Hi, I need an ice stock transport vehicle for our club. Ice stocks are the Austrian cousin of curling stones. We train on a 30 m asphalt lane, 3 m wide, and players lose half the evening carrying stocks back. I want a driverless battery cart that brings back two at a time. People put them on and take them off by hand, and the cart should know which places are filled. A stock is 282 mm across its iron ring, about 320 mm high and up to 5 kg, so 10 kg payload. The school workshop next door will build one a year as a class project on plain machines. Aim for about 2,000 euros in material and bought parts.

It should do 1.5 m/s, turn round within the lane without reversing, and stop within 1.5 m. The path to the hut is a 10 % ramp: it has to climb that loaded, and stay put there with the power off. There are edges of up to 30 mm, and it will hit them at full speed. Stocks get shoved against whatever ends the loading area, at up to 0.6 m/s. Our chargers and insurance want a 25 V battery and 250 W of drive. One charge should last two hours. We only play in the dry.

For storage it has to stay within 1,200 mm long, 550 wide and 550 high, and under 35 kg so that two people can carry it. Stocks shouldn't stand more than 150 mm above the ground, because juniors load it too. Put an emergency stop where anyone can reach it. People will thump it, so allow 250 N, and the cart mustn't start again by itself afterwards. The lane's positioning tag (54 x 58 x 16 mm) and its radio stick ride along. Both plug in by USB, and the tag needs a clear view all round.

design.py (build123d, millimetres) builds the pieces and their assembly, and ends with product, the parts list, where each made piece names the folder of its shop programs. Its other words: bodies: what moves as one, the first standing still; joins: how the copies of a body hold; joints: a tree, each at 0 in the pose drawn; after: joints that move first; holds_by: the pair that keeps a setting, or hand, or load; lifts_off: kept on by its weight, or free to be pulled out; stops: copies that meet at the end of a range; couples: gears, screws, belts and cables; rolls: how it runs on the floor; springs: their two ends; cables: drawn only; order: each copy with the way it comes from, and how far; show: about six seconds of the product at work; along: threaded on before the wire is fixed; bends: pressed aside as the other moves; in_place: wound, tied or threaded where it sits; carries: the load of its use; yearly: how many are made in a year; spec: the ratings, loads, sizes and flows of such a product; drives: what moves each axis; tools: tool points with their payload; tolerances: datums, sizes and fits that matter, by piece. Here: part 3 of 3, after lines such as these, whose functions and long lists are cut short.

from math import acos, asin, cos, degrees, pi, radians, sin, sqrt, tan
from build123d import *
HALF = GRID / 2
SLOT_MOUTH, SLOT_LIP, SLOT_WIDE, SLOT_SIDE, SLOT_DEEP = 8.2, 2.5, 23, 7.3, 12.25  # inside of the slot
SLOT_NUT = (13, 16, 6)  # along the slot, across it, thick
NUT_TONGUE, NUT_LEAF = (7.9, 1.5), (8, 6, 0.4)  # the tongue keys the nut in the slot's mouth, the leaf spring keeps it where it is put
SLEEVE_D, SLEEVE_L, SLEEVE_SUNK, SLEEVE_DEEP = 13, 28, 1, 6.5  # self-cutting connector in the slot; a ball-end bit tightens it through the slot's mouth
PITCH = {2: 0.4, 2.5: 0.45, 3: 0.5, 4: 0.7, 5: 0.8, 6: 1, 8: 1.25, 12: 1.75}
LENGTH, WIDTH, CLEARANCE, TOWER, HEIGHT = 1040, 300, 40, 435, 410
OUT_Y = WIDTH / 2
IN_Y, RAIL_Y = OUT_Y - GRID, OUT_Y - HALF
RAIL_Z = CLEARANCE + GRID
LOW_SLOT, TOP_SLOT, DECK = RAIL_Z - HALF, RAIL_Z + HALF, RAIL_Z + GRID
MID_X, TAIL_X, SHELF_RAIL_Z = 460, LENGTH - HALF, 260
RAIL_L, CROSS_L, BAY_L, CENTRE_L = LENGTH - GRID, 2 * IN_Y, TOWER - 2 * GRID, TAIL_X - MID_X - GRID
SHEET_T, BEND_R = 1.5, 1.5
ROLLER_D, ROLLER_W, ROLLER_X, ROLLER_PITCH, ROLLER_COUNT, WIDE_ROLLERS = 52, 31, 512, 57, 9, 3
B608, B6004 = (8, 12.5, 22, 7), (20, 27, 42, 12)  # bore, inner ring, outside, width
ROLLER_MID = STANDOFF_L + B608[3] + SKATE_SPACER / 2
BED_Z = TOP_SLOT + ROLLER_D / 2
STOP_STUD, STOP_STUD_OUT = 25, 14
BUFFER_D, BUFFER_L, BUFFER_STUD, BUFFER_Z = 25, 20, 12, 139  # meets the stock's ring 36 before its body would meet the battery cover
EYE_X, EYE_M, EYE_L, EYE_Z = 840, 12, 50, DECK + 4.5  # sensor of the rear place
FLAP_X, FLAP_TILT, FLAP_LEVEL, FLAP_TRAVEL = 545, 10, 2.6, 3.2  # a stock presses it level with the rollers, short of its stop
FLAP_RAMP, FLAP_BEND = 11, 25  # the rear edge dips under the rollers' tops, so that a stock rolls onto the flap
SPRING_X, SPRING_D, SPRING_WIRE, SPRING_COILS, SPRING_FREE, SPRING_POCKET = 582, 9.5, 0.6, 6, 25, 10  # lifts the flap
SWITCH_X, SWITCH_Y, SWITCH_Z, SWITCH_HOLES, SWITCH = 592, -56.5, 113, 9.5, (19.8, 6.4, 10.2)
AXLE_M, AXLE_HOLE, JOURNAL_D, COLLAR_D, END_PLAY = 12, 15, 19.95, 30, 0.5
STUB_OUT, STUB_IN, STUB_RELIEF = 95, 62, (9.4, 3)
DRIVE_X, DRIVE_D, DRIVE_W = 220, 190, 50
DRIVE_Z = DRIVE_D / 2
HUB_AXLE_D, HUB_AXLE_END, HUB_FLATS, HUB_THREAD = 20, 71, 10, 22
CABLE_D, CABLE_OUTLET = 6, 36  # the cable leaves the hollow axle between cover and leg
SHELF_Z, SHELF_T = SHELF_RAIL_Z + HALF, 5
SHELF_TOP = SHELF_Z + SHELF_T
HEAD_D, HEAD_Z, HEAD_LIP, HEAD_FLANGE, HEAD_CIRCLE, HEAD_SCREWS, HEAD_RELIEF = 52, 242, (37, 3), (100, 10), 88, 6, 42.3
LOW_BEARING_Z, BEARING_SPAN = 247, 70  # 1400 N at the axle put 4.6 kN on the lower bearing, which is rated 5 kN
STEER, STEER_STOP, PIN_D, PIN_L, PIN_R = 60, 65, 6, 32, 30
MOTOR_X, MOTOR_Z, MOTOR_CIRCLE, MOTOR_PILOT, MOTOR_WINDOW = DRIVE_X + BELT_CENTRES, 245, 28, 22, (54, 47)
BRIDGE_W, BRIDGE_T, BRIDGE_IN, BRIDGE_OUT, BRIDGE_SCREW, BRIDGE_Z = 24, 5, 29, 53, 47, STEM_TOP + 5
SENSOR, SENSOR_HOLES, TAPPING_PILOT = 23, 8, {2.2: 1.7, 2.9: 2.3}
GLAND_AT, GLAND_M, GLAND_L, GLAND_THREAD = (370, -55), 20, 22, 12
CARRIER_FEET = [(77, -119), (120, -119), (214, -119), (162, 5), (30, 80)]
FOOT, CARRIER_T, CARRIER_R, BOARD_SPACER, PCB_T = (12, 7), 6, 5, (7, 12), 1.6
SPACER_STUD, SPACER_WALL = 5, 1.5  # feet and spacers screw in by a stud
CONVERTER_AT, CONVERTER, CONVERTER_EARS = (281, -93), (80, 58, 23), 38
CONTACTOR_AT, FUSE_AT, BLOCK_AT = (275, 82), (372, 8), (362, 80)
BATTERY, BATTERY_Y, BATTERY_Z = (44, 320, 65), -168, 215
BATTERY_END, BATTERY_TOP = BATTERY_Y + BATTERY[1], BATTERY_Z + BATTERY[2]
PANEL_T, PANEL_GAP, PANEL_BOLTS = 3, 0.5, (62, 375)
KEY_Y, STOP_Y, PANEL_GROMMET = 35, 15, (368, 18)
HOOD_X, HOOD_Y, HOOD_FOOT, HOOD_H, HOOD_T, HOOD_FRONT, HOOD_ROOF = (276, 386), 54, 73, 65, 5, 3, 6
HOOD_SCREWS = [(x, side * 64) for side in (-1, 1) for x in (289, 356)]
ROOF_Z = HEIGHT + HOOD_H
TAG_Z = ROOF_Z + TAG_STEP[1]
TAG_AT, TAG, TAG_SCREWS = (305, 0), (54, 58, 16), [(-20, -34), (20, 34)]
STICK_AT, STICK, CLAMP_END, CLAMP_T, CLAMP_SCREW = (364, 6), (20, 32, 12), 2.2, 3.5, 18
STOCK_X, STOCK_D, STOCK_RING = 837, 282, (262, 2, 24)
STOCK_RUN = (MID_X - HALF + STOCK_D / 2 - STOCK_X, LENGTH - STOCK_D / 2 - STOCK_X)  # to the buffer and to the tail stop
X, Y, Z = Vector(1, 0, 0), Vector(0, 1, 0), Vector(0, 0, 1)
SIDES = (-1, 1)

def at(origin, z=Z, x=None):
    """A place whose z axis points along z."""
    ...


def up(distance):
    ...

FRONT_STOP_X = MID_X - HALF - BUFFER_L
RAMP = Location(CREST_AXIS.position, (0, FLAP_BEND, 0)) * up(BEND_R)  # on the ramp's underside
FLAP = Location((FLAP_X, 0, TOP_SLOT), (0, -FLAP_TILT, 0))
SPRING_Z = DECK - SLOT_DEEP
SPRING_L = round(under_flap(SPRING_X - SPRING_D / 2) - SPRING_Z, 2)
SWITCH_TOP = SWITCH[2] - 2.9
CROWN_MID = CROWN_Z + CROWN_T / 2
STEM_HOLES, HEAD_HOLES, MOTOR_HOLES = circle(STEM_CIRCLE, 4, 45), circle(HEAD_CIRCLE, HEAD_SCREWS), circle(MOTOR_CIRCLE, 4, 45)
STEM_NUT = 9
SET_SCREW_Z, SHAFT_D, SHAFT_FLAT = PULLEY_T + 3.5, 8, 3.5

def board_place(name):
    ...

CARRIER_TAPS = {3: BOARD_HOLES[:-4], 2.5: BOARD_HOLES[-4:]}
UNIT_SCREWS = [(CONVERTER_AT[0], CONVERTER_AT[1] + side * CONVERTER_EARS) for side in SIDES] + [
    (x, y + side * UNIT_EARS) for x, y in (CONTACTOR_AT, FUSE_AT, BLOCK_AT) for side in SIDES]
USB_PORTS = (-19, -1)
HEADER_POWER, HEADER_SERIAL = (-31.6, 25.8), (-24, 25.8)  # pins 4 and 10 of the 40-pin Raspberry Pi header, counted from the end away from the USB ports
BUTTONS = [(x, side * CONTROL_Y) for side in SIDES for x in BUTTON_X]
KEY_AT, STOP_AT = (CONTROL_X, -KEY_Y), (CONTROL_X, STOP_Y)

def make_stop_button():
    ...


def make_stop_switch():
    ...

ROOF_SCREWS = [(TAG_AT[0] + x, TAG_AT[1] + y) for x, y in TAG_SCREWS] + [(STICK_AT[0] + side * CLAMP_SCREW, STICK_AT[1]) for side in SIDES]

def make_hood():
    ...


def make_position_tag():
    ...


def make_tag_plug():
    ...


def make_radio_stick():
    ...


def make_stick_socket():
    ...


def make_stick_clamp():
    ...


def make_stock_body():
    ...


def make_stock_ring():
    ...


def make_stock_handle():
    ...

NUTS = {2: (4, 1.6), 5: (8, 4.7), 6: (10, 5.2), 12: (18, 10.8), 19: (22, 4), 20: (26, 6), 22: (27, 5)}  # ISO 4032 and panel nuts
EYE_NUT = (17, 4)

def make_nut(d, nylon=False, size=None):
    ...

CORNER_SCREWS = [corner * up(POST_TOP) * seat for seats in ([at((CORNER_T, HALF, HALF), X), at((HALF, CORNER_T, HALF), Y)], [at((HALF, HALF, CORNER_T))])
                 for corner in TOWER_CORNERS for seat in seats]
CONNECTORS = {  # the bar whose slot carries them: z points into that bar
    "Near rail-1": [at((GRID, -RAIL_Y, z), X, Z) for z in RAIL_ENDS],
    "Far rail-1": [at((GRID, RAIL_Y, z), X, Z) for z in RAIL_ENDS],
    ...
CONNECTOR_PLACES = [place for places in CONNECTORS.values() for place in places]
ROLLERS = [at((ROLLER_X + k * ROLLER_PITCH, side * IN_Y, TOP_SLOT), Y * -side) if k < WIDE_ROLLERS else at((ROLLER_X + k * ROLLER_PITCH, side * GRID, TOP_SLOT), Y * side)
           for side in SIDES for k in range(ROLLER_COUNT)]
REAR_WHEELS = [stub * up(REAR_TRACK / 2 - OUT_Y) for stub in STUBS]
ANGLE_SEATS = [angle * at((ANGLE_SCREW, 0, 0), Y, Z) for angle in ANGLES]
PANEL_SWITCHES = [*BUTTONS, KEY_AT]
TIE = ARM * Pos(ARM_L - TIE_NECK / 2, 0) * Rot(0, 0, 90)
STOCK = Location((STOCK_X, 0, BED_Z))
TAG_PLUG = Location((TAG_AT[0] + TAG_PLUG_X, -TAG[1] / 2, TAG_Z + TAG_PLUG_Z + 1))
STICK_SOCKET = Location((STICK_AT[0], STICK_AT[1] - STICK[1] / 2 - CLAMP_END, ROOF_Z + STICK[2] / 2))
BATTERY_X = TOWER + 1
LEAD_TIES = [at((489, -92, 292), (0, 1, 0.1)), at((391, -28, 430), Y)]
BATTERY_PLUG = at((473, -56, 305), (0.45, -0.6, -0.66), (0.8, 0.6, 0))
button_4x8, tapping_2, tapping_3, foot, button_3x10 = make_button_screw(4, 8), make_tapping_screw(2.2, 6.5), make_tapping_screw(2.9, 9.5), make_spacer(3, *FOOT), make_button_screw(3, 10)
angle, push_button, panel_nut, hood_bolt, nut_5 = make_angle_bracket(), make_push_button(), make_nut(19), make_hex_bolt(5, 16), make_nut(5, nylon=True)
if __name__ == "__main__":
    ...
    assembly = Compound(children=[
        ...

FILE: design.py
        *[at((x, y, HEIGHT - PANEL_T), -Z) * panel_nut for x, y in PANEL_SWITCHES],  # Panel nut
        Location((*STOP_AT, HEIGHT)) * make_stop_switch(),  # Stop switch-1
        Location((*STOP_AT, HEIGHT)) * make_stop_button(),  # Stop button-1
        at((*STOP_AT, HEIGHT - PANEL_T), -Z) * make_nut(22),  # Stop nut-1
        up(HEIGHT) * make_hood(),  # Hood-1
        *[Location((x, y, HEIGHT + HOOD_T)) * hood_bolt for x, y in HOOD_SCREWS],  # Hood bolt
        *[at((x, y, HEIGHT - PANEL_T), -Z) * nut_5 for x, y in HOOD_SCREWS],  # Hood nut
        Location((*TAG_AT, TAG_Z)) * make_position_tag(),  # Position tag-1
        TAG_PLUG * make_tag_plug(),  # Tag plug-1
        Location((*STICK_AT, ROOF_Z)) * make_radio_stick(),  # Radio stick-1
        STICK_SOCKET * make_stick_socket(),  # Stick socket-1
        Location((*STICK_AT, ROOF_Z)) * make_stick_clamp(),  # Stick clamp-1
        *[Location((x, y, (TAG_Z if k < len(TAG_SCREWS) else ROOF_Z) + CLAMP_T)) * tapping_3 for k, (x, y) in enumerate(ROOF_SCREWS)],  # Roof screw
        STOCK * make_stock_body(),  # Stock body-1
        STOCK * make_stock_ring(),  # Stock ring-1
        STOCK * make_stock_handle(),  # Stock handle-1
    ])

# ---------------------------------------------------------------- The product
def copies(name, *numbers):
    return [f"{name}-{k}" for k in numbers]


def span(name, first, last=None):
    return copies(name, *(range(first, last + 1) if last else range(1, first + 1)))


def put(what, way=None, travel=30):
    step = {"put": [what] if isinstance(what, str) else what}
    return step if way is None else {**step, "from": [round(v, 4) for v in way], "travel": travel}


def group(name, *steps):
    return {"group": name, "steps": list(steps)}


def outward(place):
    return Plane(place).z_dir


def each_way(name, places, numbers, travel, way=1):
    """One step for all the copies that come from the same side."""
    sides = {}
    for k in numbers:
        sides.setdefault(tuple(round(way * v, 4) for v in outward(places[k - 1])), []).append(f"{name}-{k}")
    return [put(names, side, travel) for side, names in sides.items()]


def made(name, material, finish):
    return {name: {"folder": name.lower().replace(" ", "_"), "material": material, "finish": finish}}


def standard(size, *names, finish="zinc steel"):
    return {name: {"bought": size, "finish": finish} for name in names}


def unit(name, bought, finish, material, grams, *threads, **more):
    return {name: {"bought": bought, "finish": finish, "material": material, "grams": grams, **({"threads": list(threads)} if threads else {}), **more}}


def thread(male, d, pitch, z0, z1, x=0, y=0):
    return {"male": male, "d": d, "pitch": pitch, "from": [x, y, z0], "to": [x, y, z1]}


def connectors(bar):
    """Screws and sleeves go into the bar's slots from its ends, and the nuts onto the screws."""
    numbers = [k for k, place in enumerate(CONNECTOR_PLACES, 1) if any(place is own for own in CONNECTORS[bar])]
    return [step for name, travel in (("Connector screw", 40), ("Connector sleeve", 45), ("Connector nut", 12)) for step in each_way(name, CONNECTOR_PLACES, numbers, travel, -1)]


def roller_group(k):
    way = outward(ROLLERS[k - 1])
    return group(f"roller {k}", put(f"Roller-{k}"), put([f"Roller bearing outer-{2 * k - 1}", f"Roller bearing inner-{2 * k - 1}"], -way, 15),
                 put(f"Roller spacer-{k}", way, 25), put([f"Roller bearing outer-{2 * k}", f"Roller bearing inner-{2 * k}"], way, 15))


def fit_rollers(numbers):
    return [*each_way("Roller standoff", ROLLERS, numbers, 20), *[put(f"@roller {k}", outward(ROLLERS[k - 1]), 20) for k in numbers], *each_way("Roller screw", ROLLERS, numbers, 50)]


def side_group(k, rail):
    way, rollers = Y * SIDES[k - 1], range((k - 1) * ROLLER_COUNT + 1, (k - 1) * ROLLER_COUNT + WIDE_ROLLERS + 1)
    return group(f"side {k}", put(rail), put(copies("Roller nut", *rollers) + copies("Guide nut", 2 * k - 1, 2 * k), X, 550), *fit_rollers(rollers), *connectors(rail),
                 put(f"Stub axle-{k}", way, 70), put(f"Stub spring-{k}", -way, 25), put(f"Stub washer-{2 * k - 1}", -way, 25), put(f"Stub nut-{2 * k - 1}", -way, 25))


def both_sides(name, near, far, travel):
    return [put(copies(name, *near), -Y, travel), put(copies(name, *far), Y, travel)]


def lead(d, finish, *points):
    """A cable through (point, heading) pairs on the frame, or (point, heading, body)."""
    return {"d": d, "finish": finish, "through": [[p[2] if len(p) > 2 else "frame", [round(v, 1) for v in p[0]], [round(v, 2) for v in Vector(p[1]).normalized()]] for p in points]}


def over(a, b, top):
    """Points of a loop that rises from one terminal and comes down on another."""
    a, b = Vector(a), Vector(b)
    run = Vector(b.X - a.X, b.Y - a.Y, 0)
    knee = lambda p, way: Vector(p.X, p.Y, top) + run.normalized() * way * min(run.length / 3, top - p.Z)
    return [(a, Z), (knee(a, 1), run), (knee(b, -1), run), (b, -Z)]


def under(a, b, level):
    """Points of a lead that hangs from the panel and comes down on a terminal."""
    a, b = Vector(a), Vector(b)
    return [(a, -Z), (Vector((a.X + b.X) / 2, (a.Y + b.Y) / 2, level), Vector(b.X - a.X, b.Y - a.Y, -20)), (b, -Z)]


def on_board(name, u, v, z=PCB_T):
    return (board_place(name) * Pos(u, v, z)).position


def on_unit(place, high, dx=0, dy=0):
    return Vector(place[0] + dx, place[1] + dy, SHELF_TOP + high)


def up_the_post(shift, gland_x, gland_y, level, socket):
    """Points of a lead from the bed: along the near rail, up the rear post and through the gland to the controller."""
    x, z, gland = TOWER - HALF + shift, LOW_SLOT - shift, Vector(GLAND_AT[0] + gland_x, GLAND_AT[1] + gland_y)
    return [((450, -IN_SLOT, z), -X), ((428, 4 - IN_Y, z), (-1, 0.4, 0)), ((x, 4 - IN_Y, RAIL_Z), Z), ((x, 3 - IN_Y, DECK), Z), ((x, -IN_SLOT, 150), Z), ((x, -IN_SLOT, 205), Z),
            ((x, 4 - IN_Y, 221), (0, 1, 0.7)), ((400 + shift, -85, 230), (-0.7, 1, 0.2)), (gland + Z * (SHELF_Z - GLAND_L), Z), (gland + Z * 300, Z), ((325, gland.Y + 8, level), -X),
            (Vector(socket.X + 45, socket.Y - 12, level), (-1, 0.3, 0)), (socket, -Z)]


SOCKETS = {"supply": (-32.5, -32), "key": (-18, -32), "converter": (-8, -33), "stop": (2, -33), "coil": (12, -33), "stepper": (28, -33), "contacts": (-45, -1), "brake": (43.5, -4),
           "relays": (-34.5, 33), "buttons": (-19, 33), "flap": (-6, 33), "angle": (6, 33), "driver": (21.5, 33), "stock": (36, 33), "computer": (44, 18)}  # on the controller board
SOCKET = {name: on_board("controller", *place) for name, place in SOCKETS.items()}
SUPPLY_POLES = [on_board("controller", SOCKETS["supply"][0] + 5.08 * k, SOCKETS["supply"][1]) for k in (-1, 0, 1)]  # battery, ground, drive rail
PLUG_IN, PLUG_OUT = ([(BATTERY_PLUG * Pos(side * 3.5, 0, z)).position for side in SIDES] for z in (18, -18))  # plus, minus
SPLIT = Vector(250, -100, 345)  # where the motor cable's sheath ends
PLUG_WAY = outward(BATTERY_PLUG)
RED, BLACK, BLUE, YELLOW, GREEN, WHITE, ORANGE = (f"{colour} plastic" for colour in ("red", "black", "blue", "yellow", "green", "white", "orange"))
PROFILE, SHEET, PLATE, GALVANISED = "aluminium 6063-T6", "aluminium 5052-H32", "aluminium 6061-T6", "galvanised steel DX51D"
ANODISED, GEAR_MOTOR = "aluminium", "NEMA 17 stepper motor 24 V 1.7 A with planetary gearbox 5.18:1"
HUB_MOTOR = "hub motor wheel 190 x 50, 24 V 250 W 0.9 Nm/A, with Hall sensors and spring-applied brake 5 Nm 24 V 15 W, M12 axle with flats 10"
PACK = "lithium-ion battery pack 7S3P 25 V 10 Ah with protection board and thermistor"
TROLLEY_WHEEL, MICROSWITCH, ICE_STOCK = "trolley wheel 160 x 40, solid rubber, roller bearing 20", "lever microswitch 20 x 10 x 6.4, 5 A", "wooden ice stock 282 with iron ring"
DRIVER, KEY_SWITCH, STOP_BUTTON = "brushless motor driver 24 V 20 A with Hall inputs", "key switch 19 mm, 24 V 5 A, with two keys", "emergency stop button 22 mm, break contact 24 V 5 A"
NARROW_ROLLERS = [k for k in range(1, len(ROLLERS) + 1) if (k - 1) % ROLLER_COUNT >= WIDE_ROLLERS]
EVERY_ROLLER = range(1, len(ROLLERS) + 1)
ON_RAMP = [(FLAP * RAMP * Pos(along, 0, SHEET_T)).position.X + STOCK_RING[0] / 2 - STOCK_X for along in (FLAP_RAMP, 0)]  # where the sole reaches the ramp and the crest
IN_SLOT = IN_Y + 6  # the leads of flap switch and stock sensor lie behind the lips of the near rail's and the rear post's inner slots

product = {
    "name": "Ice stock transport vehicle",
    "yearly": 1,
    "pieces": {
        **{k: v for name in ("Near rail", "Far rail", "Front member", "Tail member", "Middle member", "Centre rail", "Front post", "Rear post", "Shelf rail", "Shelf member",
                             "Top rail", "Top member") for k, v in made(name, PROFILE, ANODISED).items()},
        **made("Angle bracket", PLATE, "aluminium"),

        **made("Side guide", GALVANISED, "zinc steel"),
        **made("Tail stop", "structural steel S355", "zinc steel"),
        **made("Front stop", "structural steel S355", "black paint"),
        **made("Roller standoff", PLATE, "aluminium"),
        **made("Flap", GALVANISED, "zinc steel"),
        **made("Flap spring", "stainless steel 304", "stainless steel"),
        **made("Flap bush", "stainless steel 303", "stainless steel"),
        **made("Switch bracket", GALVANISED, "zinc steel"),
        **made("Stub axle", "steel C45", "zinc steel"),
        **made("Fork leg", PLATE, "aluminium"),
        **made("Fork crown", PLATE, "aluminium"),
        **made("Steering stem", "aluminium 7075-T6", "aluminium"),
        **made("Steering pulley", PLATE, "aluminium"),
        **made("Steering housing", PLATE, "aluminium"),
        **made("Inner spacer", PLATE, "aluminium"),
        **made("Outer spacer", PLATE, "aluminium"),
        **made("Motor cradle", SHEET, "aluminium"),
        **made("Nip guard", "PETG", "black plastic"),
        **made("Cable arm", PLATE, "aluminium"),
        **made("Sensor bridge", "PETG", "black plastic"),
        **made("Shelf", PLATE, "aluminium"),
        **made("Carrier", "acetal (POM)", "black plastic"),
        **made("Controller board", "FR4", "green plastic"),
        **made("Battery cover", GALVANISED, "zinc steel"),
        **made("Window", "acrylic", "clear"),
        **made("Panel", SHEET, "aluminium"),
        **made("Hood", "PETG", "black plastic"),
        **made("Stick clamp", "PETG", "black plastic"),
        **standard("ISO4762 M8x45", "Tail screw", "Centre front screw", "Roller screw"),
        **standard("ISO4762 M6x40", "Connector screw"),
        **standard("ISO4762 M6x25", "Leg screw"),
        **standard("ISO4762 M6x20", "Angle screw"),
        **standard("ISO4762 M6x16", "Housing screw"),
        **standard("ISO4762 M5x25", "Stem screw"),
        **standard("ISO4762 M3x8", "Motor screw", "Board screw"),
        **standard("ISO4762 M2.5x8", "Computer screw"),
        **standard("ISO4762 M2x12", "Switch screw"),
        **standard("ISO7380 M8x25", "Corner screw"),
        **standard("ISO7380 M8x20", "Centre rear screw"),
        **standard("ISO7380 M6x16", "Flap screw", "Shelf screw"),
        **standard("ISO7380 M6x12", "Bracket screw", "Front stop screw"),
        **standard("ISO7380 M4x8", "Bridge screw", "Unit screw", "Cradle screw"),
        **standard("ISO7380 M3x10", "Carrier screw"),
        **standard("ISO4017 M8x60", "Member bolt"),
        **standard("ISO4017 M8x12", "Guide bolt", "Panel bolt"),
        **standard("ISO4017 M5x16", "Hood bolt"),
        **standard(f"ISO4026 M6x{STOP_STUD}", "Tail stop bolt"),
        **standard("ISO4026 M4x5", "Set screw"),
        **standard("TAPPING 2.2x6.5", "Sensor screw"),
        **standard("TAPPING 2.9x9.5", "Roof screw", "Guard screw"),
        **standard("ISO4032 M2", "Switch nut"),
        **standard("ISO4032 M6", "Tail stud nut"),
        **standard("ISO7040 M5", "Hood nut"),
        **standard("ISO7040 M6", "Buffer nut"),
        **standard("ISO7040 M12", "Stub nut", "Axle nut"),
        **standard("ISO7089 M4", "Cradle washer"),
        **standard("ISO7089 M6", "Shelf washer", "Angle washer"),
        **standard("ISO7089 M12", "Stub washer", "Axle washer"),
        **{k: v for name in ("Fork pin", "Stop pin") for k, v in unit(name, "hardened dowel pin ISO 8734 6 m6 x 32", "steel", "bearing steel 100Cr6", 7).items()},
        **unit("Leg dowel", "hardened dowel pin ISO 8734 6 m6 x 20", "steel", "bearing steel 100Cr6", 4.4),
        **unit("Stub spring", "disc spring DIN 2093 A 31.5", "blackened steel", "spring steel", 8),
        # All ball bearings are sealed on both sides.
        **standard("BEARING 608", "Roller bearing outer", "Roller bearing inner", finish="steel"),
        **standard("BEARING 6004", "Stem bearing outer", "Stem bearing inner", finish="steel"),
        **standard("MAGNET 6x3", "Sensor magnet", finish="nickel"),
        **{k: v for d, kind, names in ((6, "tongue", ["Connector nut"]), (8, "tongue and leaf spring", ["Guide nut", "Roller nut"]),
                                       (6, "tongue and leaf spring", ["Tail stop nut", "Front stop nut", "Flap nut", "Bracket nut", "Shelf nut", "Angle nut"])) for name in names
           for k, v in unit(name, f"T-slot nut M{d} with {kind} for slot 8", "zinc steel", "steel", 9, thread(False, d, PITCH[d], NUT_TONGUE[1] - SLOT_LIP, -SLOT_LIP - SLOT_NUT[2])).items()},
        **unit("Clamp plate", "plate of a standard fastener for slot 8", "zinc steel", "steel", 7),
        **unit("Connector sleeve", "self-cutting connector sleeve for slot 8", "zinc steel", "steel", 16, thread(True, SLEEVE_D, -2, SLEEVE_SUNK, SLEEVE_SUNK + SLEEVE_L)),
        **unit("Corner piece", "corner connector for quarter round profile R40", "black paint", "aluminium A380", 45),
        **unit("End cap", "profile end cap 40 x 80", "black plastic", "PA6", 10),
        **unit("Guide washer", "large washer ISO 7093 M8", "zinc steel", "steel", 6),
        **unit("Buffer", "rubber buffer 25 x 20 with stud M6, 55 Shore A", "black rubber", "rubber", 18, thread(True, 6, 1, 0, -BUFFER_STUD)),
        **unit("Drag strip", "hollow EPDM bead 12 x 9 for slot 8, 35 N/m at 3 mm", "black rubber", "rubber EPDM", 22),
        **unit("Stock sensor", "diffuse photoelectric sensor M12 x 1, 24 V, NPN open collector, set to 20 mm", "nickel", "brass", 25, thread(True, EYE_M, 1, 0, -EYE_L)),
        **unit("Stock sensor nut", "sensor nut M12 x 1", "nickel", "brass", 4, thread(False, EYE_M, 1, 0, EYE_NUT[1])),
        **unit("Roller", "skateboard wheel 52 x 31, 99 A", "#e8dfb4 plastic", "polyurethane", 56),
        **unit("Roller spacer", "skateboard bearing spacer 8 x 10", "steel", "steel", 3),
        **unit("Flap switch", MICROSWITCH, "black plastic", "PBT", 2),
        **unit("Switch lever", MICROSWITCH, "stainless steel", "stainless spring steel 301", 0.1, flexible=True),
        **unit("Rear wheel", TROLLEY_WHEEL, "zinc steel", "steel", 400),
        **unit("Rear tyre", TROLLEY_WHEEL, "black rubber", "rubber", 560),
        **unit("Hub axle", HUB_MOTOR, "zinc steel", "steel", 1350, *[thread(True, AXLE_M, PITCH[AXLE_M], side * HUB_AXLE_END, side * (HUB_AXLE_END - HUB_THREAD)) for side in SIDES]),
        **unit("Hub brake", HUB_MOTOR, "black paint", "steel", 450),
        **unit("Hub rim", HUB_MOTOR, "black paint", "aluminium", 950),
        **unit("Drive tyre", HUB_MOTOR, "black rubber", "rubber", 480),
        **unit("Cable tie", "cable tie 4.8", "black plastic", "PA6", 0.4, flexible=True),
        **unit("Lead tie", "cable tie 2.5", "black plastic", "PA6", 0.2, flexible=True),
        **unit("Circlip", "retaining ring DIN 472 42 x 1.75", "blackened steel", "spring steel", 6, flexible=True),
        **unit("Stem nut", "self-locking shaft nut KMK 4, M20 x 1", "steel", "steel", 30, thread(False, 20, 1, 0, STEM_NUT)),
        **unit("Angle sensor", "magnetic angle sensor module AS5600, 5 V", "white plastic", "FR4", 3),
        **unit("Steering belt", "toothed belt HTD 375-5M-9", "black rubber", "rubber", 12),
        **unit("Steering motor", GEAR_MOTOR, "black paint", "steel", 500, *[thread(False, 3, 0.5, 0, 7, x, y) for x, y in MOTOR_HOLES]),
        **unit("Motor shaft", GEAR_MOTOR, "steel", "steel", 12),
        **unit("Motor pulley", "toothed pulley HTD 5M, 16 teeth, bore 8", "aluminium", "aluminium", 16,
               {"male": False, "d": 4, "pitch": 0.7, "from": [SHAFT_D / 2, 0, SET_SCREW_Z], "to": [9, 0, SET_SCREW_Z]}),
        **unit("Gland", "cable gland M20 x 1.5 with three-hole insert", "black plastic", "PA6", 10, thread(True, GLAND_M, 1.5, 0, GLAND_THREAD)),
        **unit("Gland nut", "gland nut M20 x 1.5", "black plastic", "PA6", 2, thread(False, GLAND_M, 1.5, 0, NUTS[GLAND_M][1])),
        **unit("Grommet", "rubber grommet 25 x 3, bore 20", "black rubber", "rubber", 2),
        **{k: v for name, d, (across, length), finish, grams in (("Carrier foot", 3, FOOT, "black plastic", 1), ("Board spacer", 3, BOARD_SPACER, "#2f62b5 plastic", 0.5),
                                                                 ("Computer spacer", 2.5, BOARD_SPACER, "#2f62b5 plastic", 0.5))
           for k, v in unit(name, f"nylon standoff {across} x {length}, male and female M{d}", finish, "PA6", grams,
                            thread(True, d, PITCH[d], 0, -SPACER_STUD), thread(False, d, PITCH[d], length, SPACER_WALL)).items()},
        **unit("Drive controller", DRIVER, "black plastic", "FR4", 50),
        **unit("Drive terminals", DRIVER, "#4f8a35 plastic", "PA6", 10),
        **unit("Brake relays", "relay module, two changeover contacts 10 A, coils 24 V, inputs 5 V", "#2446b0 plastic", "FR4", 30),
        **unit("Computer", "single-board computer 85 x 56, 5 V 5 W", "#1d4a2c plastic", "FR4", 46),
        **unit("Converter", "finned DC converter 24 V to 5 V 5 A", "aluminium", "aluminium", 170),
        **unit("Contactor", "power relay 40 A, coil 24 V", "black plastic", "PA6", 40),
        **unit("Fuse holder", "blade fuse holder with fuse 15 A", "black plastic", "PA6", 20),
        **unit("Distribution block", "two-pole distribution block 40 A", "dark grey plastic", "PA6", 35),
        **unit("Battery", PACK, "#1c3fa0 plastic", "PVC", 1197),
        **unit("Lead seal", PACK, "white plastic", "polyurethane", 3),
        **unit("Battery pad", "self-adhesive soft EPDM sponge 16 x 60 x 7, 15 kPa at 25 %", "black foam", "foam", 1),
        **unit("Battery strap", "self-adhesive loop tape 20", "black fabric", "fabric", 2, flexible=True),
        **unit("Strap patch", "self-adhesive hook tape 20", "black fabric", "fabric", 0.5, flexible=True),
        **unit("Battery plug", "XT60 plug and socket 30 A", "black plastic", "PA6", 10),
        **unit("Push button", "flush push button 19 mm, 24 V 2 A", "stainless steel", "stainless steel", 20, thread(True, 19, 1, 0, -16)),
        **unit("Key switch", KEY_SWITCH, "chrome", "zinc", 30, thread(True, 19, 1, 0, -16)),
        **unit("Key", KEY_SWITCH, "nickel", "brass", 12),
        **unit("Panel nut", "panel nut M19 x 1", "nickel", "brass", 4, thread(False, 19, 1, 0, NUTS[19][1])),
        **unit("Stop switch", STOP_BUTTON, "chrome", "zinc", 45, thread(True, 22, 1, 0, -16)),
        **unit("Stop button", STOP_BUTTON, "#d0283a plastic", "PA6", 12),
        **unit("Stop nut", "panel nut M22 x 1", "black plastic", "PA6", 2, thread(False, 22, 1, 0, NUTS[22][1])),
        **unit("Position tag", "radio positioning tag, USB 5 V", "black plastic", "ABS", 35),
        **unit("Tag plug", "micro USB plug", "black plastic", "PVC", 3),
        **unit("Radio stick", "USB radio stick 5 V", "black plastic", "ABS", 10),
        **unit("Stick socket", "USB A cable socket", "black plastic", "PVC", 8),
        **unit("Stock body", ICE_STOCK, "maple", "maple", 2400, prop=True),
        **unit("Stock ring", ICE_STOCK, "steel", "steel", 1450, prop=True),
        **unit("Stock handle", ICE_STOCK, "oak", "oak", 200, prop=True),
    },
    "bodies": {
        "frame": ["Near rail-1", "Far rail-1"],
        "fork": ["Steering stem-1", "Fork crown-1", "Steering pulley-1", "Fork pin-1", "Inner spacer-1", "Stem nut-1", "Sensor magnet-1", "Hub axle-1", "Hub brake-1", "Cable arm-1", "Cable tie-1",
                 *[c for name in ("Stem screw", "Leg screw", "Leg dowel") for c in span(name, 4)], *[c for name in ("Fork leg", "Stem bearing inner", "Axle washer", "Axle nut") for c in span(name, 2)]],
        "drive wheel": ["Hub rim-1", "Drive tyre-1"],
        "steering motor shaft": ["Motor shaft-1", "Motor pulley-1", "Set screw-1"],
        "near wheel": ["Rear wheel-1", "Rear tyre-1"],
        "far wheel": ["Rear wheel-2", "Rear tyre-2"],
        **{f"roller {k}": [f"Roller-{k}", *copies("Roller bearing outer", 2 * k - 1, 2 * k)] for k in EVERY_ROLLER},
        "flap": ["Flap-1"],
        "stock": ["Stock body-1", "Stock ring-1", "Stock handle-1"],
    },
    "joins": [
        # The polyurethane grips by 0.2 and is drawn at 0.04
        *[[f"Roller bearing outer-{2 * k - j}", f"Roller-{k}", "press"] for k in EVERY_ROLLER for j in (0, 1)],
        *[[f"{name}-{k}", "Steering housing-1", "press"] for name in ("Stem bearing outer", "Stop pin") for k in (1, 2)],
        *[[dowel, "Fork crown-1", "press"] for dowel in span("Leg dowel", 4)], ["Fork pin-1", "Steering pulley-1", "press"],
        ["End cap-1", "Near rail-1", "press"], ["End cap-2", "Far rail-1", "press"],  # by ribs on their pegs, which are drawn plain
        *[[strip, "Centre rail-1", "glue"] for strip in span("Drag strip", 2)],
        ["Sensor magnet-1", "Steering stem-1", "glue"], ["Cable tie-1", "Cable arm-1", "tie"],
        ["Battery pad-1", "Battery cover-1", "glue"], ["Strap patch-1", "Battery cover-1", "glue"], ["Battery strap-1", "Battery-1", "glue"], ["Lead seal-1", "Battery-1", "glue"],
        ["Battery-1", "Battery cover-1", "rests"],  # the sponge keeps it down, and the strap against the tab
        ["Tag plug-1", "Position tag-1", "press"], ["Stick socket-1", "Radio stick-1", "press"],  # USB plugs, held by their shells' springs
    ],
    "joints": [
        {"name": "steering", "type": "hinge", "on": "frame", "moves": "fork", "at": [DRIVE_X, 0, LOW_BEARING_Z + B6004[3] / 2], "axis": [0, 0, 1], "range": [-STEER, STEER]},
        {"name": "drive wheel", "type": "hinge", "on": "fork", "moves": "drive wheel", "at": [DRIVE_X, 0, DRIVE_Z], "axis": [0, -1, 0]},
        {"name": "steering motor", "type": "hinge", "on": "frame", "moves": "steering motor shaft", "at": [MOTOR_X, 0, MOTOR_Z], "axis": [0, 0, 1]},
        *[{"name": name, "type": "hinge", "on": "frame", "moves": name, "at": list(place.position), "axis": [0, -1, 0]} for name, place in zip(("near wheel", "far wheel"), REAR_WHEELS)],
        *[{"name": f"roller {k}", "type": "hinge", "on": "frame", "moves": f"roller {k}", "at": list((place * up(ROLLER_MID)).position), "axis": [0, 1, 0]} for k, place in enumerate(ROLLERS, 1)],
        {"name": "flap", "type": "hinge", "on": "frame", "moves": "flap", "at": [FLAP_X, 0, TOP_SLOT], "axis": [0, 1, 0], "range": [0, FLAP_TRAVEL], "holds_by": "load"},
        # Stocks are lifted on and off by hand. The first is rolled over the flap to the buffer; the second is set on the drag strips behind it, with 36 to spare.
        {"name": "stock", "type": "slide", "on": "frame", "moves": "stock", "at": [STOCK_X, 0, BED_Z], "axis": [1, 0, 0], "range": list(STOCK_RUN), "lifts_off": True,
         "after": {"flap": FLAP_LEVEL}, "holds_by": ["Drag strip-1", "Stock body-1"]},
    ],
    "stops": [{"joint": "flap", "at": 0, "between": ["Flap-1", "Flap bush-2"]},
              *[{"joint": "stock", "at": end, "between": ["Stock ring-1", stop]} for end, stop in zip(STOCK_RUN, ("Buffer-1", "Tail stop-1"))]],
    "couples": [{"follows": "steering motor", "drive": "steering", "between": ["Motor pulley-1", "Steering pulley-1"], "belt": "Steering belt-1"}],
    "springs": [{"copy": "Flap spring-1", "from": ["frame", [SPRING_X, -HALF, SPRING_Z]], "to": ["flap", [SPRING_X, -HALF, SPRING_Z + SPRING_L]]}],
    "bends": [["Switch lever-1", "Flap-1"], *[[strip, "Stock body-1"] for strip in span("Drag strip", 2)]],
    "rolls": {"along": [-1, 0, 0], "wheels": [["drive wheel", "Drive tyre-1"], ["near wheel", "Rear tyre-1"], ["far wheel", "Rear tyre-2"]], "driven_by": "drive wheel"},
    # Steering: at 2 A the stepper gives 0.37 N m, and 0.33 at full speed; x 5.18 x 3 at 85 %. The loaded tyre scrubs at 2 N m.
    # Wheel: 0.9 N m/A, 5.6 A steady and 11.2 A at the peak, for slopes and edges; 905 degrees a second are 1.5 m/s.
    # The controller ramps at 0.5 m/s2, and slows to 1.2 m/s beyond 30 degrees of steering and to 0.8 m/s at full lock and down the ramp.
    # It doesn't set off while only the front place is filled.
    "drives": [{"joint": "steering", "by": ["Steering motor-1", "Motor shaft-1"], "rated": 4.3, "peak": 4.8, "speed": 90},
               {"joint": "drive wheel", "by": ["Hub axle-1", "Hub rim-1"], "rated": 5, "peak": 10, "speed": 905, "brake": True}],
    "tools": [{"on": "Centre rail-1", "at": [MID_X + HALF + CENTRE_L / 2, 0, BED_Z], "payload_kg": 10}],
    # Each leg is screwed to the crown, with a bar through both axle slots; its dowel holes are then drilled and reamed through both pieces, and the leg is marked for its side.
    "tolerances": {"together": [["Fork leg", "Fork crown"]]},
    "carries": [{"on": copies("Roller", 2, 6, 7, 8, 11, 15, 16, 17), "newtons": 100}],
    # Battery rail, 25 V, 15 A: battery, XT60 plug, 15 A fuse, distribution block; 1.5 mm2 at least up to the next fuse.
    # Control rail, 25 V, 1.5 A: block, 2 A fuse on the controller board, key switch; it feeds the board's 5 V regulator, the converter, the stock sensor and the stop button.
    # Stop rail, 25 V, 0.8 A: from the stop button through a self-holding relay on the controller board, which only a push button pulls in; it feeds the contactor's coil and the relay module with both of its contacts.
    # Drive rail, 25 V, 13 A at the peak: block, contactor; it feeds the brushless driver and, through a second 2 A fuse on the controller board, the stepper driver.
    # The first relay charges the drive rail through 47 ohm before the contactor closes. The controller measures that rail, and won't start if it stays up behind an open contactor.
    # Computer rail, 5 V, 5 A: converter to pins 2 and 4 (plus) and 6 (ground) of the computer, whose USB ports feed the positioning tag and the radio stick.
    # Serial lead: poles 1, 2 and 3 of the controller's socket go to the computer's pins 9 (ground), 8 (it sends) and 10 (it receives, at 3.3 V).
    # Hub motor: one cable of 3 phases to the brushless driver's terminals, 5 Hall wires to its socket and 2 brake wires to the controller board.
    # Brake, 0.65 A: the second relay lifts it. The brushless driver's run input hangs on the brake's coil, so it never drives against the brake.
    # Stepper: DRV8825 module with its heat sink on the controller board. Angle sensor: its I2C socket. Flap switch (front place), stock sensor (rear place) and four push buttons: its inputs.
    # One of these buttons also switches the self-holding relay's coil itself, past the program.
    # Each lead to the controller board has a plug of its own series or number of poles, so that none can be swapped.
    # Stop button, key, fuse or a flat battery: the stop rail falls, both drives are cut and the springs apply the brake; the controller starts again only after a push button.
    "cables": [
        *[lead(2.8, colour, ((BATTERY_X + 8 + 5 * j + 6 * k, BATTERY_Y - 2, BATTERY_TOP - 6 + 3 * k), (0.7, -1, 0)), ((468 + 3 * j, BATTERY_Y - 11 + 3 * j, 276 + 5 * k), (1, 0.3, 0.2)),
               ((488 + 3 * j, -150, 286 + 4 * k), (0.3, 1, 0.15)), ((LEAD_TIES[0] * Pos(2.8 * j - 1.4, 1.4 - 2.8 * k)).position, outward(LEAD_TIES[0])),
               (PLUG_IN[k] + Plane(BATTERY_PLUG).y_dir * (2.8 * j - 1.4), -PLUG_WAY)) for k, colour in enumerate((RED, BLACK)) for j in (0, 1)],
        lead(3.5, ORANGE, (PLUG_OUT[0], -PLUG_WAY), ((441, -30.5, 329), (-1, 0.1, 0.1)), ((425, -30.5, 330), -X), ((388, -14, 328), (-1, 0.7, -0.4)), (on_unit(FUSE_AT, 22, 0, -3), -Z)),
        lead(3.5, BLACK, (PLUG_OUT[1], -PLUG_WAY), ((441, -25.8, 331), (-1, 0.1, 0.1)), ((425, -25.8, 331), -X), ((385, 10, 335), (-0.4, 1, 0)), ((371, 62, 326), (-0.1, 1, -0.5)),
             (on_unit(BLOCK_AT, 18, 7, 0), -Z)),
        lead(3.5, RED, *over(on_unit(FUSE_AT, 22, 0, 10), on_unit(BLOCK_AT, 18, -7, -10), 326)),
        lead(3.5, RED, *over(on_unit(BLOCK_AT, 18, -7, 0), on_unit(CONTACTOR_AT, 30, 8, 0), 336)),
        lead(3.5, RED, *over(on_unit(CONTACTOR_AT, 30, -8, -8), on_board("driver", 22, 11, 15), 358)),
        lead(3.5, BLACK, *over(on_unit(BLOCK_AT, 18, 7, -10), on_board("driver", 22, 5.5, 15), 352)),
        *[lead(3, colour, *over(on_unit(BLOCK_AT, 18, 7 * side, 10), pole, 368)) for side, pole, colour in zip(SIDES, SUPPLY_POLES, (RED, BLACK))],
        lead(3, RED, *over(on_unit(CONTACTOR_AT, 30, -8, 0), SUPPLY_POLES[2], 364)),
        lead(2.5, BLUE, *over(on_unit(CONTACTOR_AT, 30, 0, 8), SOCKET["coil"], 361)),
        lead(3, ORANGE, *over(SOCKET["converter"], on_unit(CONVERTER_AT, CONVERTER[2], 8, -8), 356)),
        lead(3, RED, *over(on_unit(CONVERTER_AT, CONVERTER[2], 8, 12), on_board("computer", *HEADER_POWER, 10), 372)),
        lead(2.5, WHITE, *over(SOCKET["computer"], on_board("computer", *HEADER_SERIAL, 10), 339)),
        lead(3, YELLOW, *over(SOCKET["driver"], on_board("driver", -26, 0, 9), 345)),
        lead(3, RED, *over(SOCKET["relays"], on_board("relays", 0, 16, 8), 341)),
        # Common and working contact of each relay
        *[lead(1.8, colour, *over(on_board("controller", SOCKETS["contacts"][0], SOCKETS["contacts"][1] + 2.5 * (pole - 3.5)), on_board("relays", u, -15.5, 11), 344 + 2 * k))
          for k, (pole, u, colour) in enumerate(zip((1, 2, 5, 6), (-9, -4, 9, 14), (RED, YELLOW, RED, GREEN)))],
        lead(3.5, GREEN, ((MOTOR_X, -23, MOTOR_Z + 70), -Y), ((305, -46, 322), (-1, -0.1, 0.3)), ((230, -56, 340), -X), (SOCKET["stepper"] + Vector(24, 6, 28), (-1, -0.2, 0)), (SOCKET["stepper"], -Z)),
        lead(2.5, WHITE, ((DRIVE_X - SENSOR / 2, 0, BRIDGE_Z - PCB_T / 2), -X), ((140, -12, 344), (-1, -0.2, 0)), (SOCKET["angle"] + Vector(20, 4, 26), (-1, -0.2, -0.2)), (SOCKET["angle"], -Z)),
        lead(3, RED, *under((*KEY_AT, HEIGHT - 34), SOCKET["key"], 345)),
        lead(3, YELLOW, *under((*STOP_AT, HEIGHT - 42), SOCKET["stop"], 342)),
        *[lead(2, colour, *under((x, y, HEIGHT - 30), SOCKET["buttons"], 348)) for (x, y), colour in zip(BUTTONS, (WHITE, GREEN, BLUE, ORANGE))],
        lead(2.5, BLACK, ((SWITCH_X, SWITCH_Y + SWITCH[1] / 2, SWITCH_Z + SWITCH_TOP - SWITCH[2] - 3.5), -Z), ((585, -85, LOW_SLOT + 4), -Y), ((565, -IN_SLOT, LOW_SLOT + 2), -X),
             *up_the_post(-2, 3.5, 2.5, 354, SOCKET["flap"])),
        lead(3, BLACK, ((EYE_X, 0, EYE_Z - EYE_L), -Z), ((EYE_X - 10, -25, LOW_SLOT - 4), (-0.4, -1, 0)), ((EYE_X - 35, -90, LOW_SLOT - 2), (-0.4, -1, 0)), ((EYE_X - 65, -IN_SLOT, LOW_SLOT - 2), -X),
             *up_the_post(2, 3.5, -2, 350, SOCKET["stock"])),
        # The motor cable's loop from the tie to the gland is 200 long and spans 160 at full lock; it hangs free, though drawn on the frame
        lead(CABLE_D, "black rubber", ((DRIVE_X + 2, -CABLE_OUTLET, DRIVE_Z), X, "fork"), ((DRIVE_X + 14, -CABLE_OUTLET, DRIVE_Z), X, "fork"),
             ((DRIVE_X + 78, -44, DRIVE_Z + 47), (1, -0.1, 1), "fork"), ((DRIVE_X + 120, -48, CROWN_MID - 26), (0.9, 0, 1), "fork"), ((TIE * up(-CABLE_D / 2)).position, Z, "fork"),
             ((363, -54, 230), (1, -1, 0.3)), ((396, -82, 217), (1, 0.1, -0.3)), ((420, -55, 212), Y), ((394, -35, 218), (-1, -0.1, 0.5)),
             ((GLAND_AT[0] - 2.5, GLAND_AT[1], SHELF_Z - GLAND_L), Z), ((GLAND_AT[0] - 2.5, GLAND_AT[1], 300), Z), ((330, -80, 338), (-1, -0.4, 0.2)), (SPLIT, -X)),
        *[lead(2.5, colour, (SPLIT, -X), (on_board("driver", 42, v, 35), -X), (on_board("driver", 22, v, 15), -Z)) for v, colour in zip((-11, -5.5, 0), (YELLOW, GREEN, BLUE))],
        lead(2.5, WHITE, (SPLIT, -X), (on_board("driver", 32, 18, 32), -X), (on_board("driver", 15, 18, 9), -Z)),
        lead(2.5, ORANGE, (SPLIT, -X), (SOCKET["brake"] + Vector(30, -12, 34), (-1, 0.5, 0)), (SOCKET["brake"], -Z)),
        lead(3, "black rubber", (TAG_PLUG.position - Y * 26, -Y), ((326, -70, 466), (0.6, -0.1, -1)), ((372, -63, 430), (1, 0.1, -0.1)), ((393, -48, 428), Y), (LEAD_TIES[1].position + X * 1.6, Y), ((384, 6, 428), (-0.6, 1, -0.1)),
             ((PANEL_GROMMET[0] - 2.5, PANEL_GROMMET[1], 413), -Z), ((PANEL_GROMMET[0] - 2.5, PANEL_GROMMET[1], 398), -Z), ((330, 30, 362), (-1, 0.1, -0.2)),
             (on_board("computer", 75, USB_PORTS[0], 16), (-1, 0, -0.3)), (on_board("computer", 44, USB_PORTS[0], 13), -X)),
        lead(3, "black rubber", (STICK_SOCKET.position - Y * 43, -Y), ((371, -69, 465), (0.5, 0, -1)), ((389, -60, 438), (0.3, 0.8, -0.5)), (LEAD_TIES[1].position - X * 1.6, Y), ((381, 4, 431), (-0.5, 1, -0.1)),
             ((PANEL_GROMMET[0] + 2.5, PANEL_GROMMET[1], 413), -Z), ((PANEL_GROMMET[0] + 2.5, PANEL_GROMMET[1], 398), -Z), ((335, 42, 358), (-1, 0.2, -0.2)),
             (on_board("computer", 75, USB_PORTS[1], 16), (-1, 0, -0.3)), (on_board("computer", 44, USB_PORTS[1], 13), -X)),
    ],
    "order": [
        *[roller_group(k) for k in EVERY_ROLLER],
        group("switch", put("Switch bracket-1"), put(["Flap switch-1", "Switch lever-1"], Y), put(span("Switch screw", 2), -Y), put(span("Switch nut", 2), Y)),
        put("Centre rail-1"),
        put(copies("Roller nut", *NARROW_ROLLERS) + span("Flap nut", 4) + span("Bracket nut", 2), X, 480), put(span("Drag strip", 2), X, 290),
        put("Stock sensor-1", -Z, 50), put("Stock sensor nut-2", Z, 10), put("Stock sensor nut-1", -Z, 10),
        put("Flap spring-1", Z), put("Flap-1", Z, 50), *both_sides("Flap bush", (1, 2), (3, 4), 10), *both_sides("Flap screw", (1, 2), (3, 4), 25),
        put("@switch", -Y), put(span("Bracket screw", 2), -Y),
        *fit_rollers(NARROW_ROLLERS),
        put("Middle member-1", -X), put(span("Centre front screw", 2), -X, 55),
        group("front stop", put("Front stop-1"), put("Buffer-1", X, 20), put("Buffer nut-1", -X, 15)),
        *both_sides("Front stop nut", (1,), (2,), 90), put("@front stop", -X, 20), put(span("Front stop screw", 2), -X, 20),
        # The tail member slides over the clamp plates, and their screws are tightened through its key holes.
        put(span("Clamp plate", 2), X, 10), put(span("Centre rear screw", 2), X, 25), put("Tail member-1", Y, 160),
        *both_sides("Tail stop nut", (1,), (2,), 110), put(span("Tail stop bolt", 2), X, 20), put("Tail stop-1", X), put(span("Tail stud nut", 2), X, 15),
        side_group(1, "Near rail-1"), put("@side 1", -Y, 60), side_group(2, "Far rail-1"), put("@side 2", Y, 60),
        *both_sides("Tail screw", (1, 2), (3, 4), 60),
        *both_sides("Side guide", (1,), (2,), 100), *both_sides("Guide washer", (1, 2, 3), (4, 5, 6), 10),
        *both_sides("Member bolt", (1,), (2,), 65), *both_sides("Guide bolt", (1, 2), (3, 4), 20),
        put(span("Front post", 2), Z, 90),
        group("front member", put("Front member-1"), *connectors("Front member-1")), put("@front member", Z, 335),
        *[step for k in (1, 2) for step in (group(f"rear post {k}", put(f"Rear post-{k}"), *connectors(f"Rear post-{k}")), put(f"@rear post {k}", X, 660))],
        put(span("End cap", 2), X, 15),
        *[step for bar, way, nuts in (("Shelf rail-1", X, (1, 2)), ("Shelf rail-2", X, (3, 4)), ("Shelf member-1", Y, (5, 6)), ("Shelf member-2", Y, (7, 8)))
          for step in (group(bar.lower(), put(bar), put(copies("Shelf nut", *nuts), way, 320), *connectors(bar)), put(f"@{bar.lower()}", Z, 135))],
        *[step for k, way in ((1, -Y), (2, Y)) for step in (put([f"Rear wheel-{k}", f"Rear tyre-{k}"], way, 85), put(f"Stub washer-{2 * k}", way, 25), put(f"Stub nut-{2 * k}", way, 25))],
        group("housing", put("Steering housing-1"), put(span("Stop pin", 2), -Z, 40), put(["Stem bearing outer-2", "Stem bearing inner-2"], -Z, 95), put("Outer spacer-1", -Z, 80),
              put("Inner spacer-1", -Z, 80), put(["Stem bearing outer-1", "Stem bearing inner-1"], -Z, 20), put("Circlip-1", -Z, 10)),
        group("stem", put("Fork crown-1"), *both_sides("Leg dowel", (1, 2), (3, 4), 15), put("Steering stem-1", Z, 10), put("Steering pulley-1", Z, 125), put("Fork pin-1", Z, 20),
              put(span("Stem screw", 4), Z, 30), put("Sensor magnet-1", Z, 10)),
        group("motor", put("Motor cradle-1"), put("Nip guard-1", -Z, 10), put(span("Guard screw", 2), Z, 45), put(["Steering motor-1", "Motor shaft-1"], Z, 60),
              put(span("Motor screw", 4), -Z, 25), put("Motor pulley-1", -Z, 25), put("Set screw-1", X, 30)),
        group("sensor", put("Sensor bridge-1"), put("Angle sensor-1", -Z, 20), put(span("Sensor screw", 2), -Z, 20)),
        group("steering", put("Shelf-1"), put("Gland-1", -Z, 15), put("Gland nut-1", Z, 15), put("@housing", -Z, 60), put(span("Housing screw", HEAD_SCREWS), Z, 20),
              put("@motor", -Z, 45), put(span("Cradle washer", 4), -Z, 10), put(span("Cradle screw", 4), -Z, 15),
              put("@stem", -Z, 105), put("Stem nut-1", Z, 15), {"put": ["Steering belt-1"], "in_place": "wound"},  # the endless belt is looped over the crown
              put("@sensor", Z, 60), put(span("Bridge screw", 2), Z, 20),
              *both_sides("Fork leg", (1,), (2,), 20), put("Cable arm-1", -Y, 10), *both_sides("Leg screw", (1, 2), (3, 4), 30),
              put(["Hub axle-1", "Hub brake-1", "Hub rim-1", "Drive tyre-1"], -Z, 130),
              *both_sides("Axle washer", (1,), (2,), 25), *both_sides("Axle nut", (1,), (2,), 25), {"put": ["Cable tie-1"], "in_place": "tied"}),
        put("@steering", Z, 380),
        group("battery cover", put("Battery cover-1"), put("Battery pad-1", -Z, 10), put("Strap patch-1", Y, 20)), put("@battery cover", Z, 160),
        put(span("Shelf washer", 8), Z, 10), put(span("Shelf screw", 8), Z, 25),
        put(span("Carrier foot", len(CARRIER_FEET)), Z, 10), put("Carrier-1", Z, 90), put(span("Carrier screw", len(CARRIER_FEET)), Z, 25),
        put(span("Board spacer", len(CARRIER_TAPS[3])) + span("Computer spacer", 4), Z, 15), put(["Controller board-1", "Brake relays-1", "Computer-1"], Z, 70), put(["Drive controller-1", "Drive terminals-1"], Z, 70),
        put(span("Board screw", len(CARRIER_TAPS[3])) + span("Computer screw", 4), Z, 30),
        put(["Converter-1", "Contactor-1", "Fuse holder-1", "Distribution block-1"], Z, 90), put(span("Unit screw", len(UNIT_SCREWS)), Z, 40),
        put(span("Angle nut", 5, 8), Z, 75), put(span("Angle bracket", 5, 8), X, 45), *each_way("Angle washer", ANGLE_SEATS, range(5, 9), 10), *each_way("Angle screw", ANGLE_SEATS, range(5, 9), 25),
        group("window", put("Window-1"), put("Grommet-1", X, 10)), put("@window", X, 20), put(span("Panel bolt", 5, 8), X, 15),
        *[group(f"top rail {k}", put(f"Top rail-{k}"), put(copies("Angle nut", 2 * k - 1, 2 * k), X, 350), put(copies("Angle bracket", 2 * k - 1, 2 * k), way, 20),
                put(copies("Angle washer", 2 * k - 1, 2 * k), way, 10), put(copies("Angle screw", 2 * k - 1, 2 * k), way, 25), put(f"Corner piece-{k}", -X, 20), put(f"Corner piece-{k + 2}", X, 20),
                *each_way("Corner screw", CORNER_SCREWS, screws, 45)) for k, way, screws in ((1, Y, (1, 6)), (2, -Y, (4, 7)))],
        group("top frame", put("@top rail 1"), put(span("Top member", 2), Y, 40), put("@top rail 2", Y, 40), *each_way("Corner screw", CORNER_SCREWS, (2, 3, 5, 8), 45)),
        put("@top frame", Z, 20), put(span("Corner screw", 9, 12), Z, 45),
        group("hood", put("Hood-1"), put(["Position tag-1", "Radio stick-1"], Z), put("Stick clamp-1", Z), put(span("Roof screw", 4), Z), put(["Tag plug-1", "Stick socket-1"], -Y)),
        group("panel", put("Panel-1"), put("Grommet-2", Z, 10), put(span("Push button", 4), Z, 40), put(["Stop switch-1", "Stop button-1"], Z, 50), put(["Key switch-1", "Key-1"], Z, 75),
              put(span("Panel nut", 5) + ["Stop nut-1"], -Z, 45), put("@hood", Z, 20), put(span("Hood bolt", 4), Z, 25), put(span("Hood nut", 4), -Z, 15)),
        put("@panel", Z, 60), put(span("Panel bolt", 4), Z, 15),
        put(["Battery-1", "Lead seal-1"], -Y, 350), put("Battery plug-1", Z, 100), {"put": ["Battery strap-1", *span("Lead tie", 2)], "in_place": "tied"},
        put(["Stock body-1", "Stock ring-1", "Stock handle-1"], Z, 60),
    ],
    "show": [
        {"move": {"drive wheel": 300}, "seconds": 1.5},
        {"move": {"drive wheel": 420, "steering": 45}, "seconds": 1},
        {"move": {"drive wheel": 600, "steering": -45}, "seconds": 1.5},
        {"move": {"drive wheel": 780, "steering": 0}, "seconds": 1},
        {"move": {"stock": ON_RAMP[0]}, "seconds": 0.5},
        {"move": {"stock": ON_RAMP[1], "flap": FLAP_LEVEL}, "seconds": 0.1},
        {"move": {"stock": STOCK_RUN[0]}, "seconds": 0.7},
        {"move": {"stock": ON_RAMP[1]}, "seconds": 0.7},
        {"move": {"stock": ON_RAMP[0], "flap": 0}, "seconds": 0.1},
        {"move": {"stock": 0}, "seconds": 0.5},
    ],
    "spec": {"size": [LENGTH + STOP_STUD_OUT, 2 * (OUT_Y + STUB_OUT), TAG_Z + TAG[2]], "grams": 27000, "volts": 25, "watts": 250,
             # A stock that is shoved against the tail stop or the buffer at 0.6 m/s, a 30 mm edge under the drive wheel at 1.5 m/s, and a hand's blow on the stop button.
             "loads": [{"on": "Tail stop-1", "newtons": 1500, "way": [1, 0, 0], "at": [LENGTH, 0, BED_Z + STOCK_RING[1] + 1]},
                       {"on": "Front stop-1", "newtons": 600, "way": [-1, 0, 0], "at": [FRONT_STOP_X, 0, BUFFER_Z]},
                       {"on": "Hub axle-1", "newtons": 1400, "way": [1, 0, 0], "at": [DRIVE_X, 0, DRIVE_Z]},
                       {"on": "Stop button-1", "newtons": 250, "way": [0, 0, -1], "at": [*STOP_AT, HEIGHT + 27]}]},
}
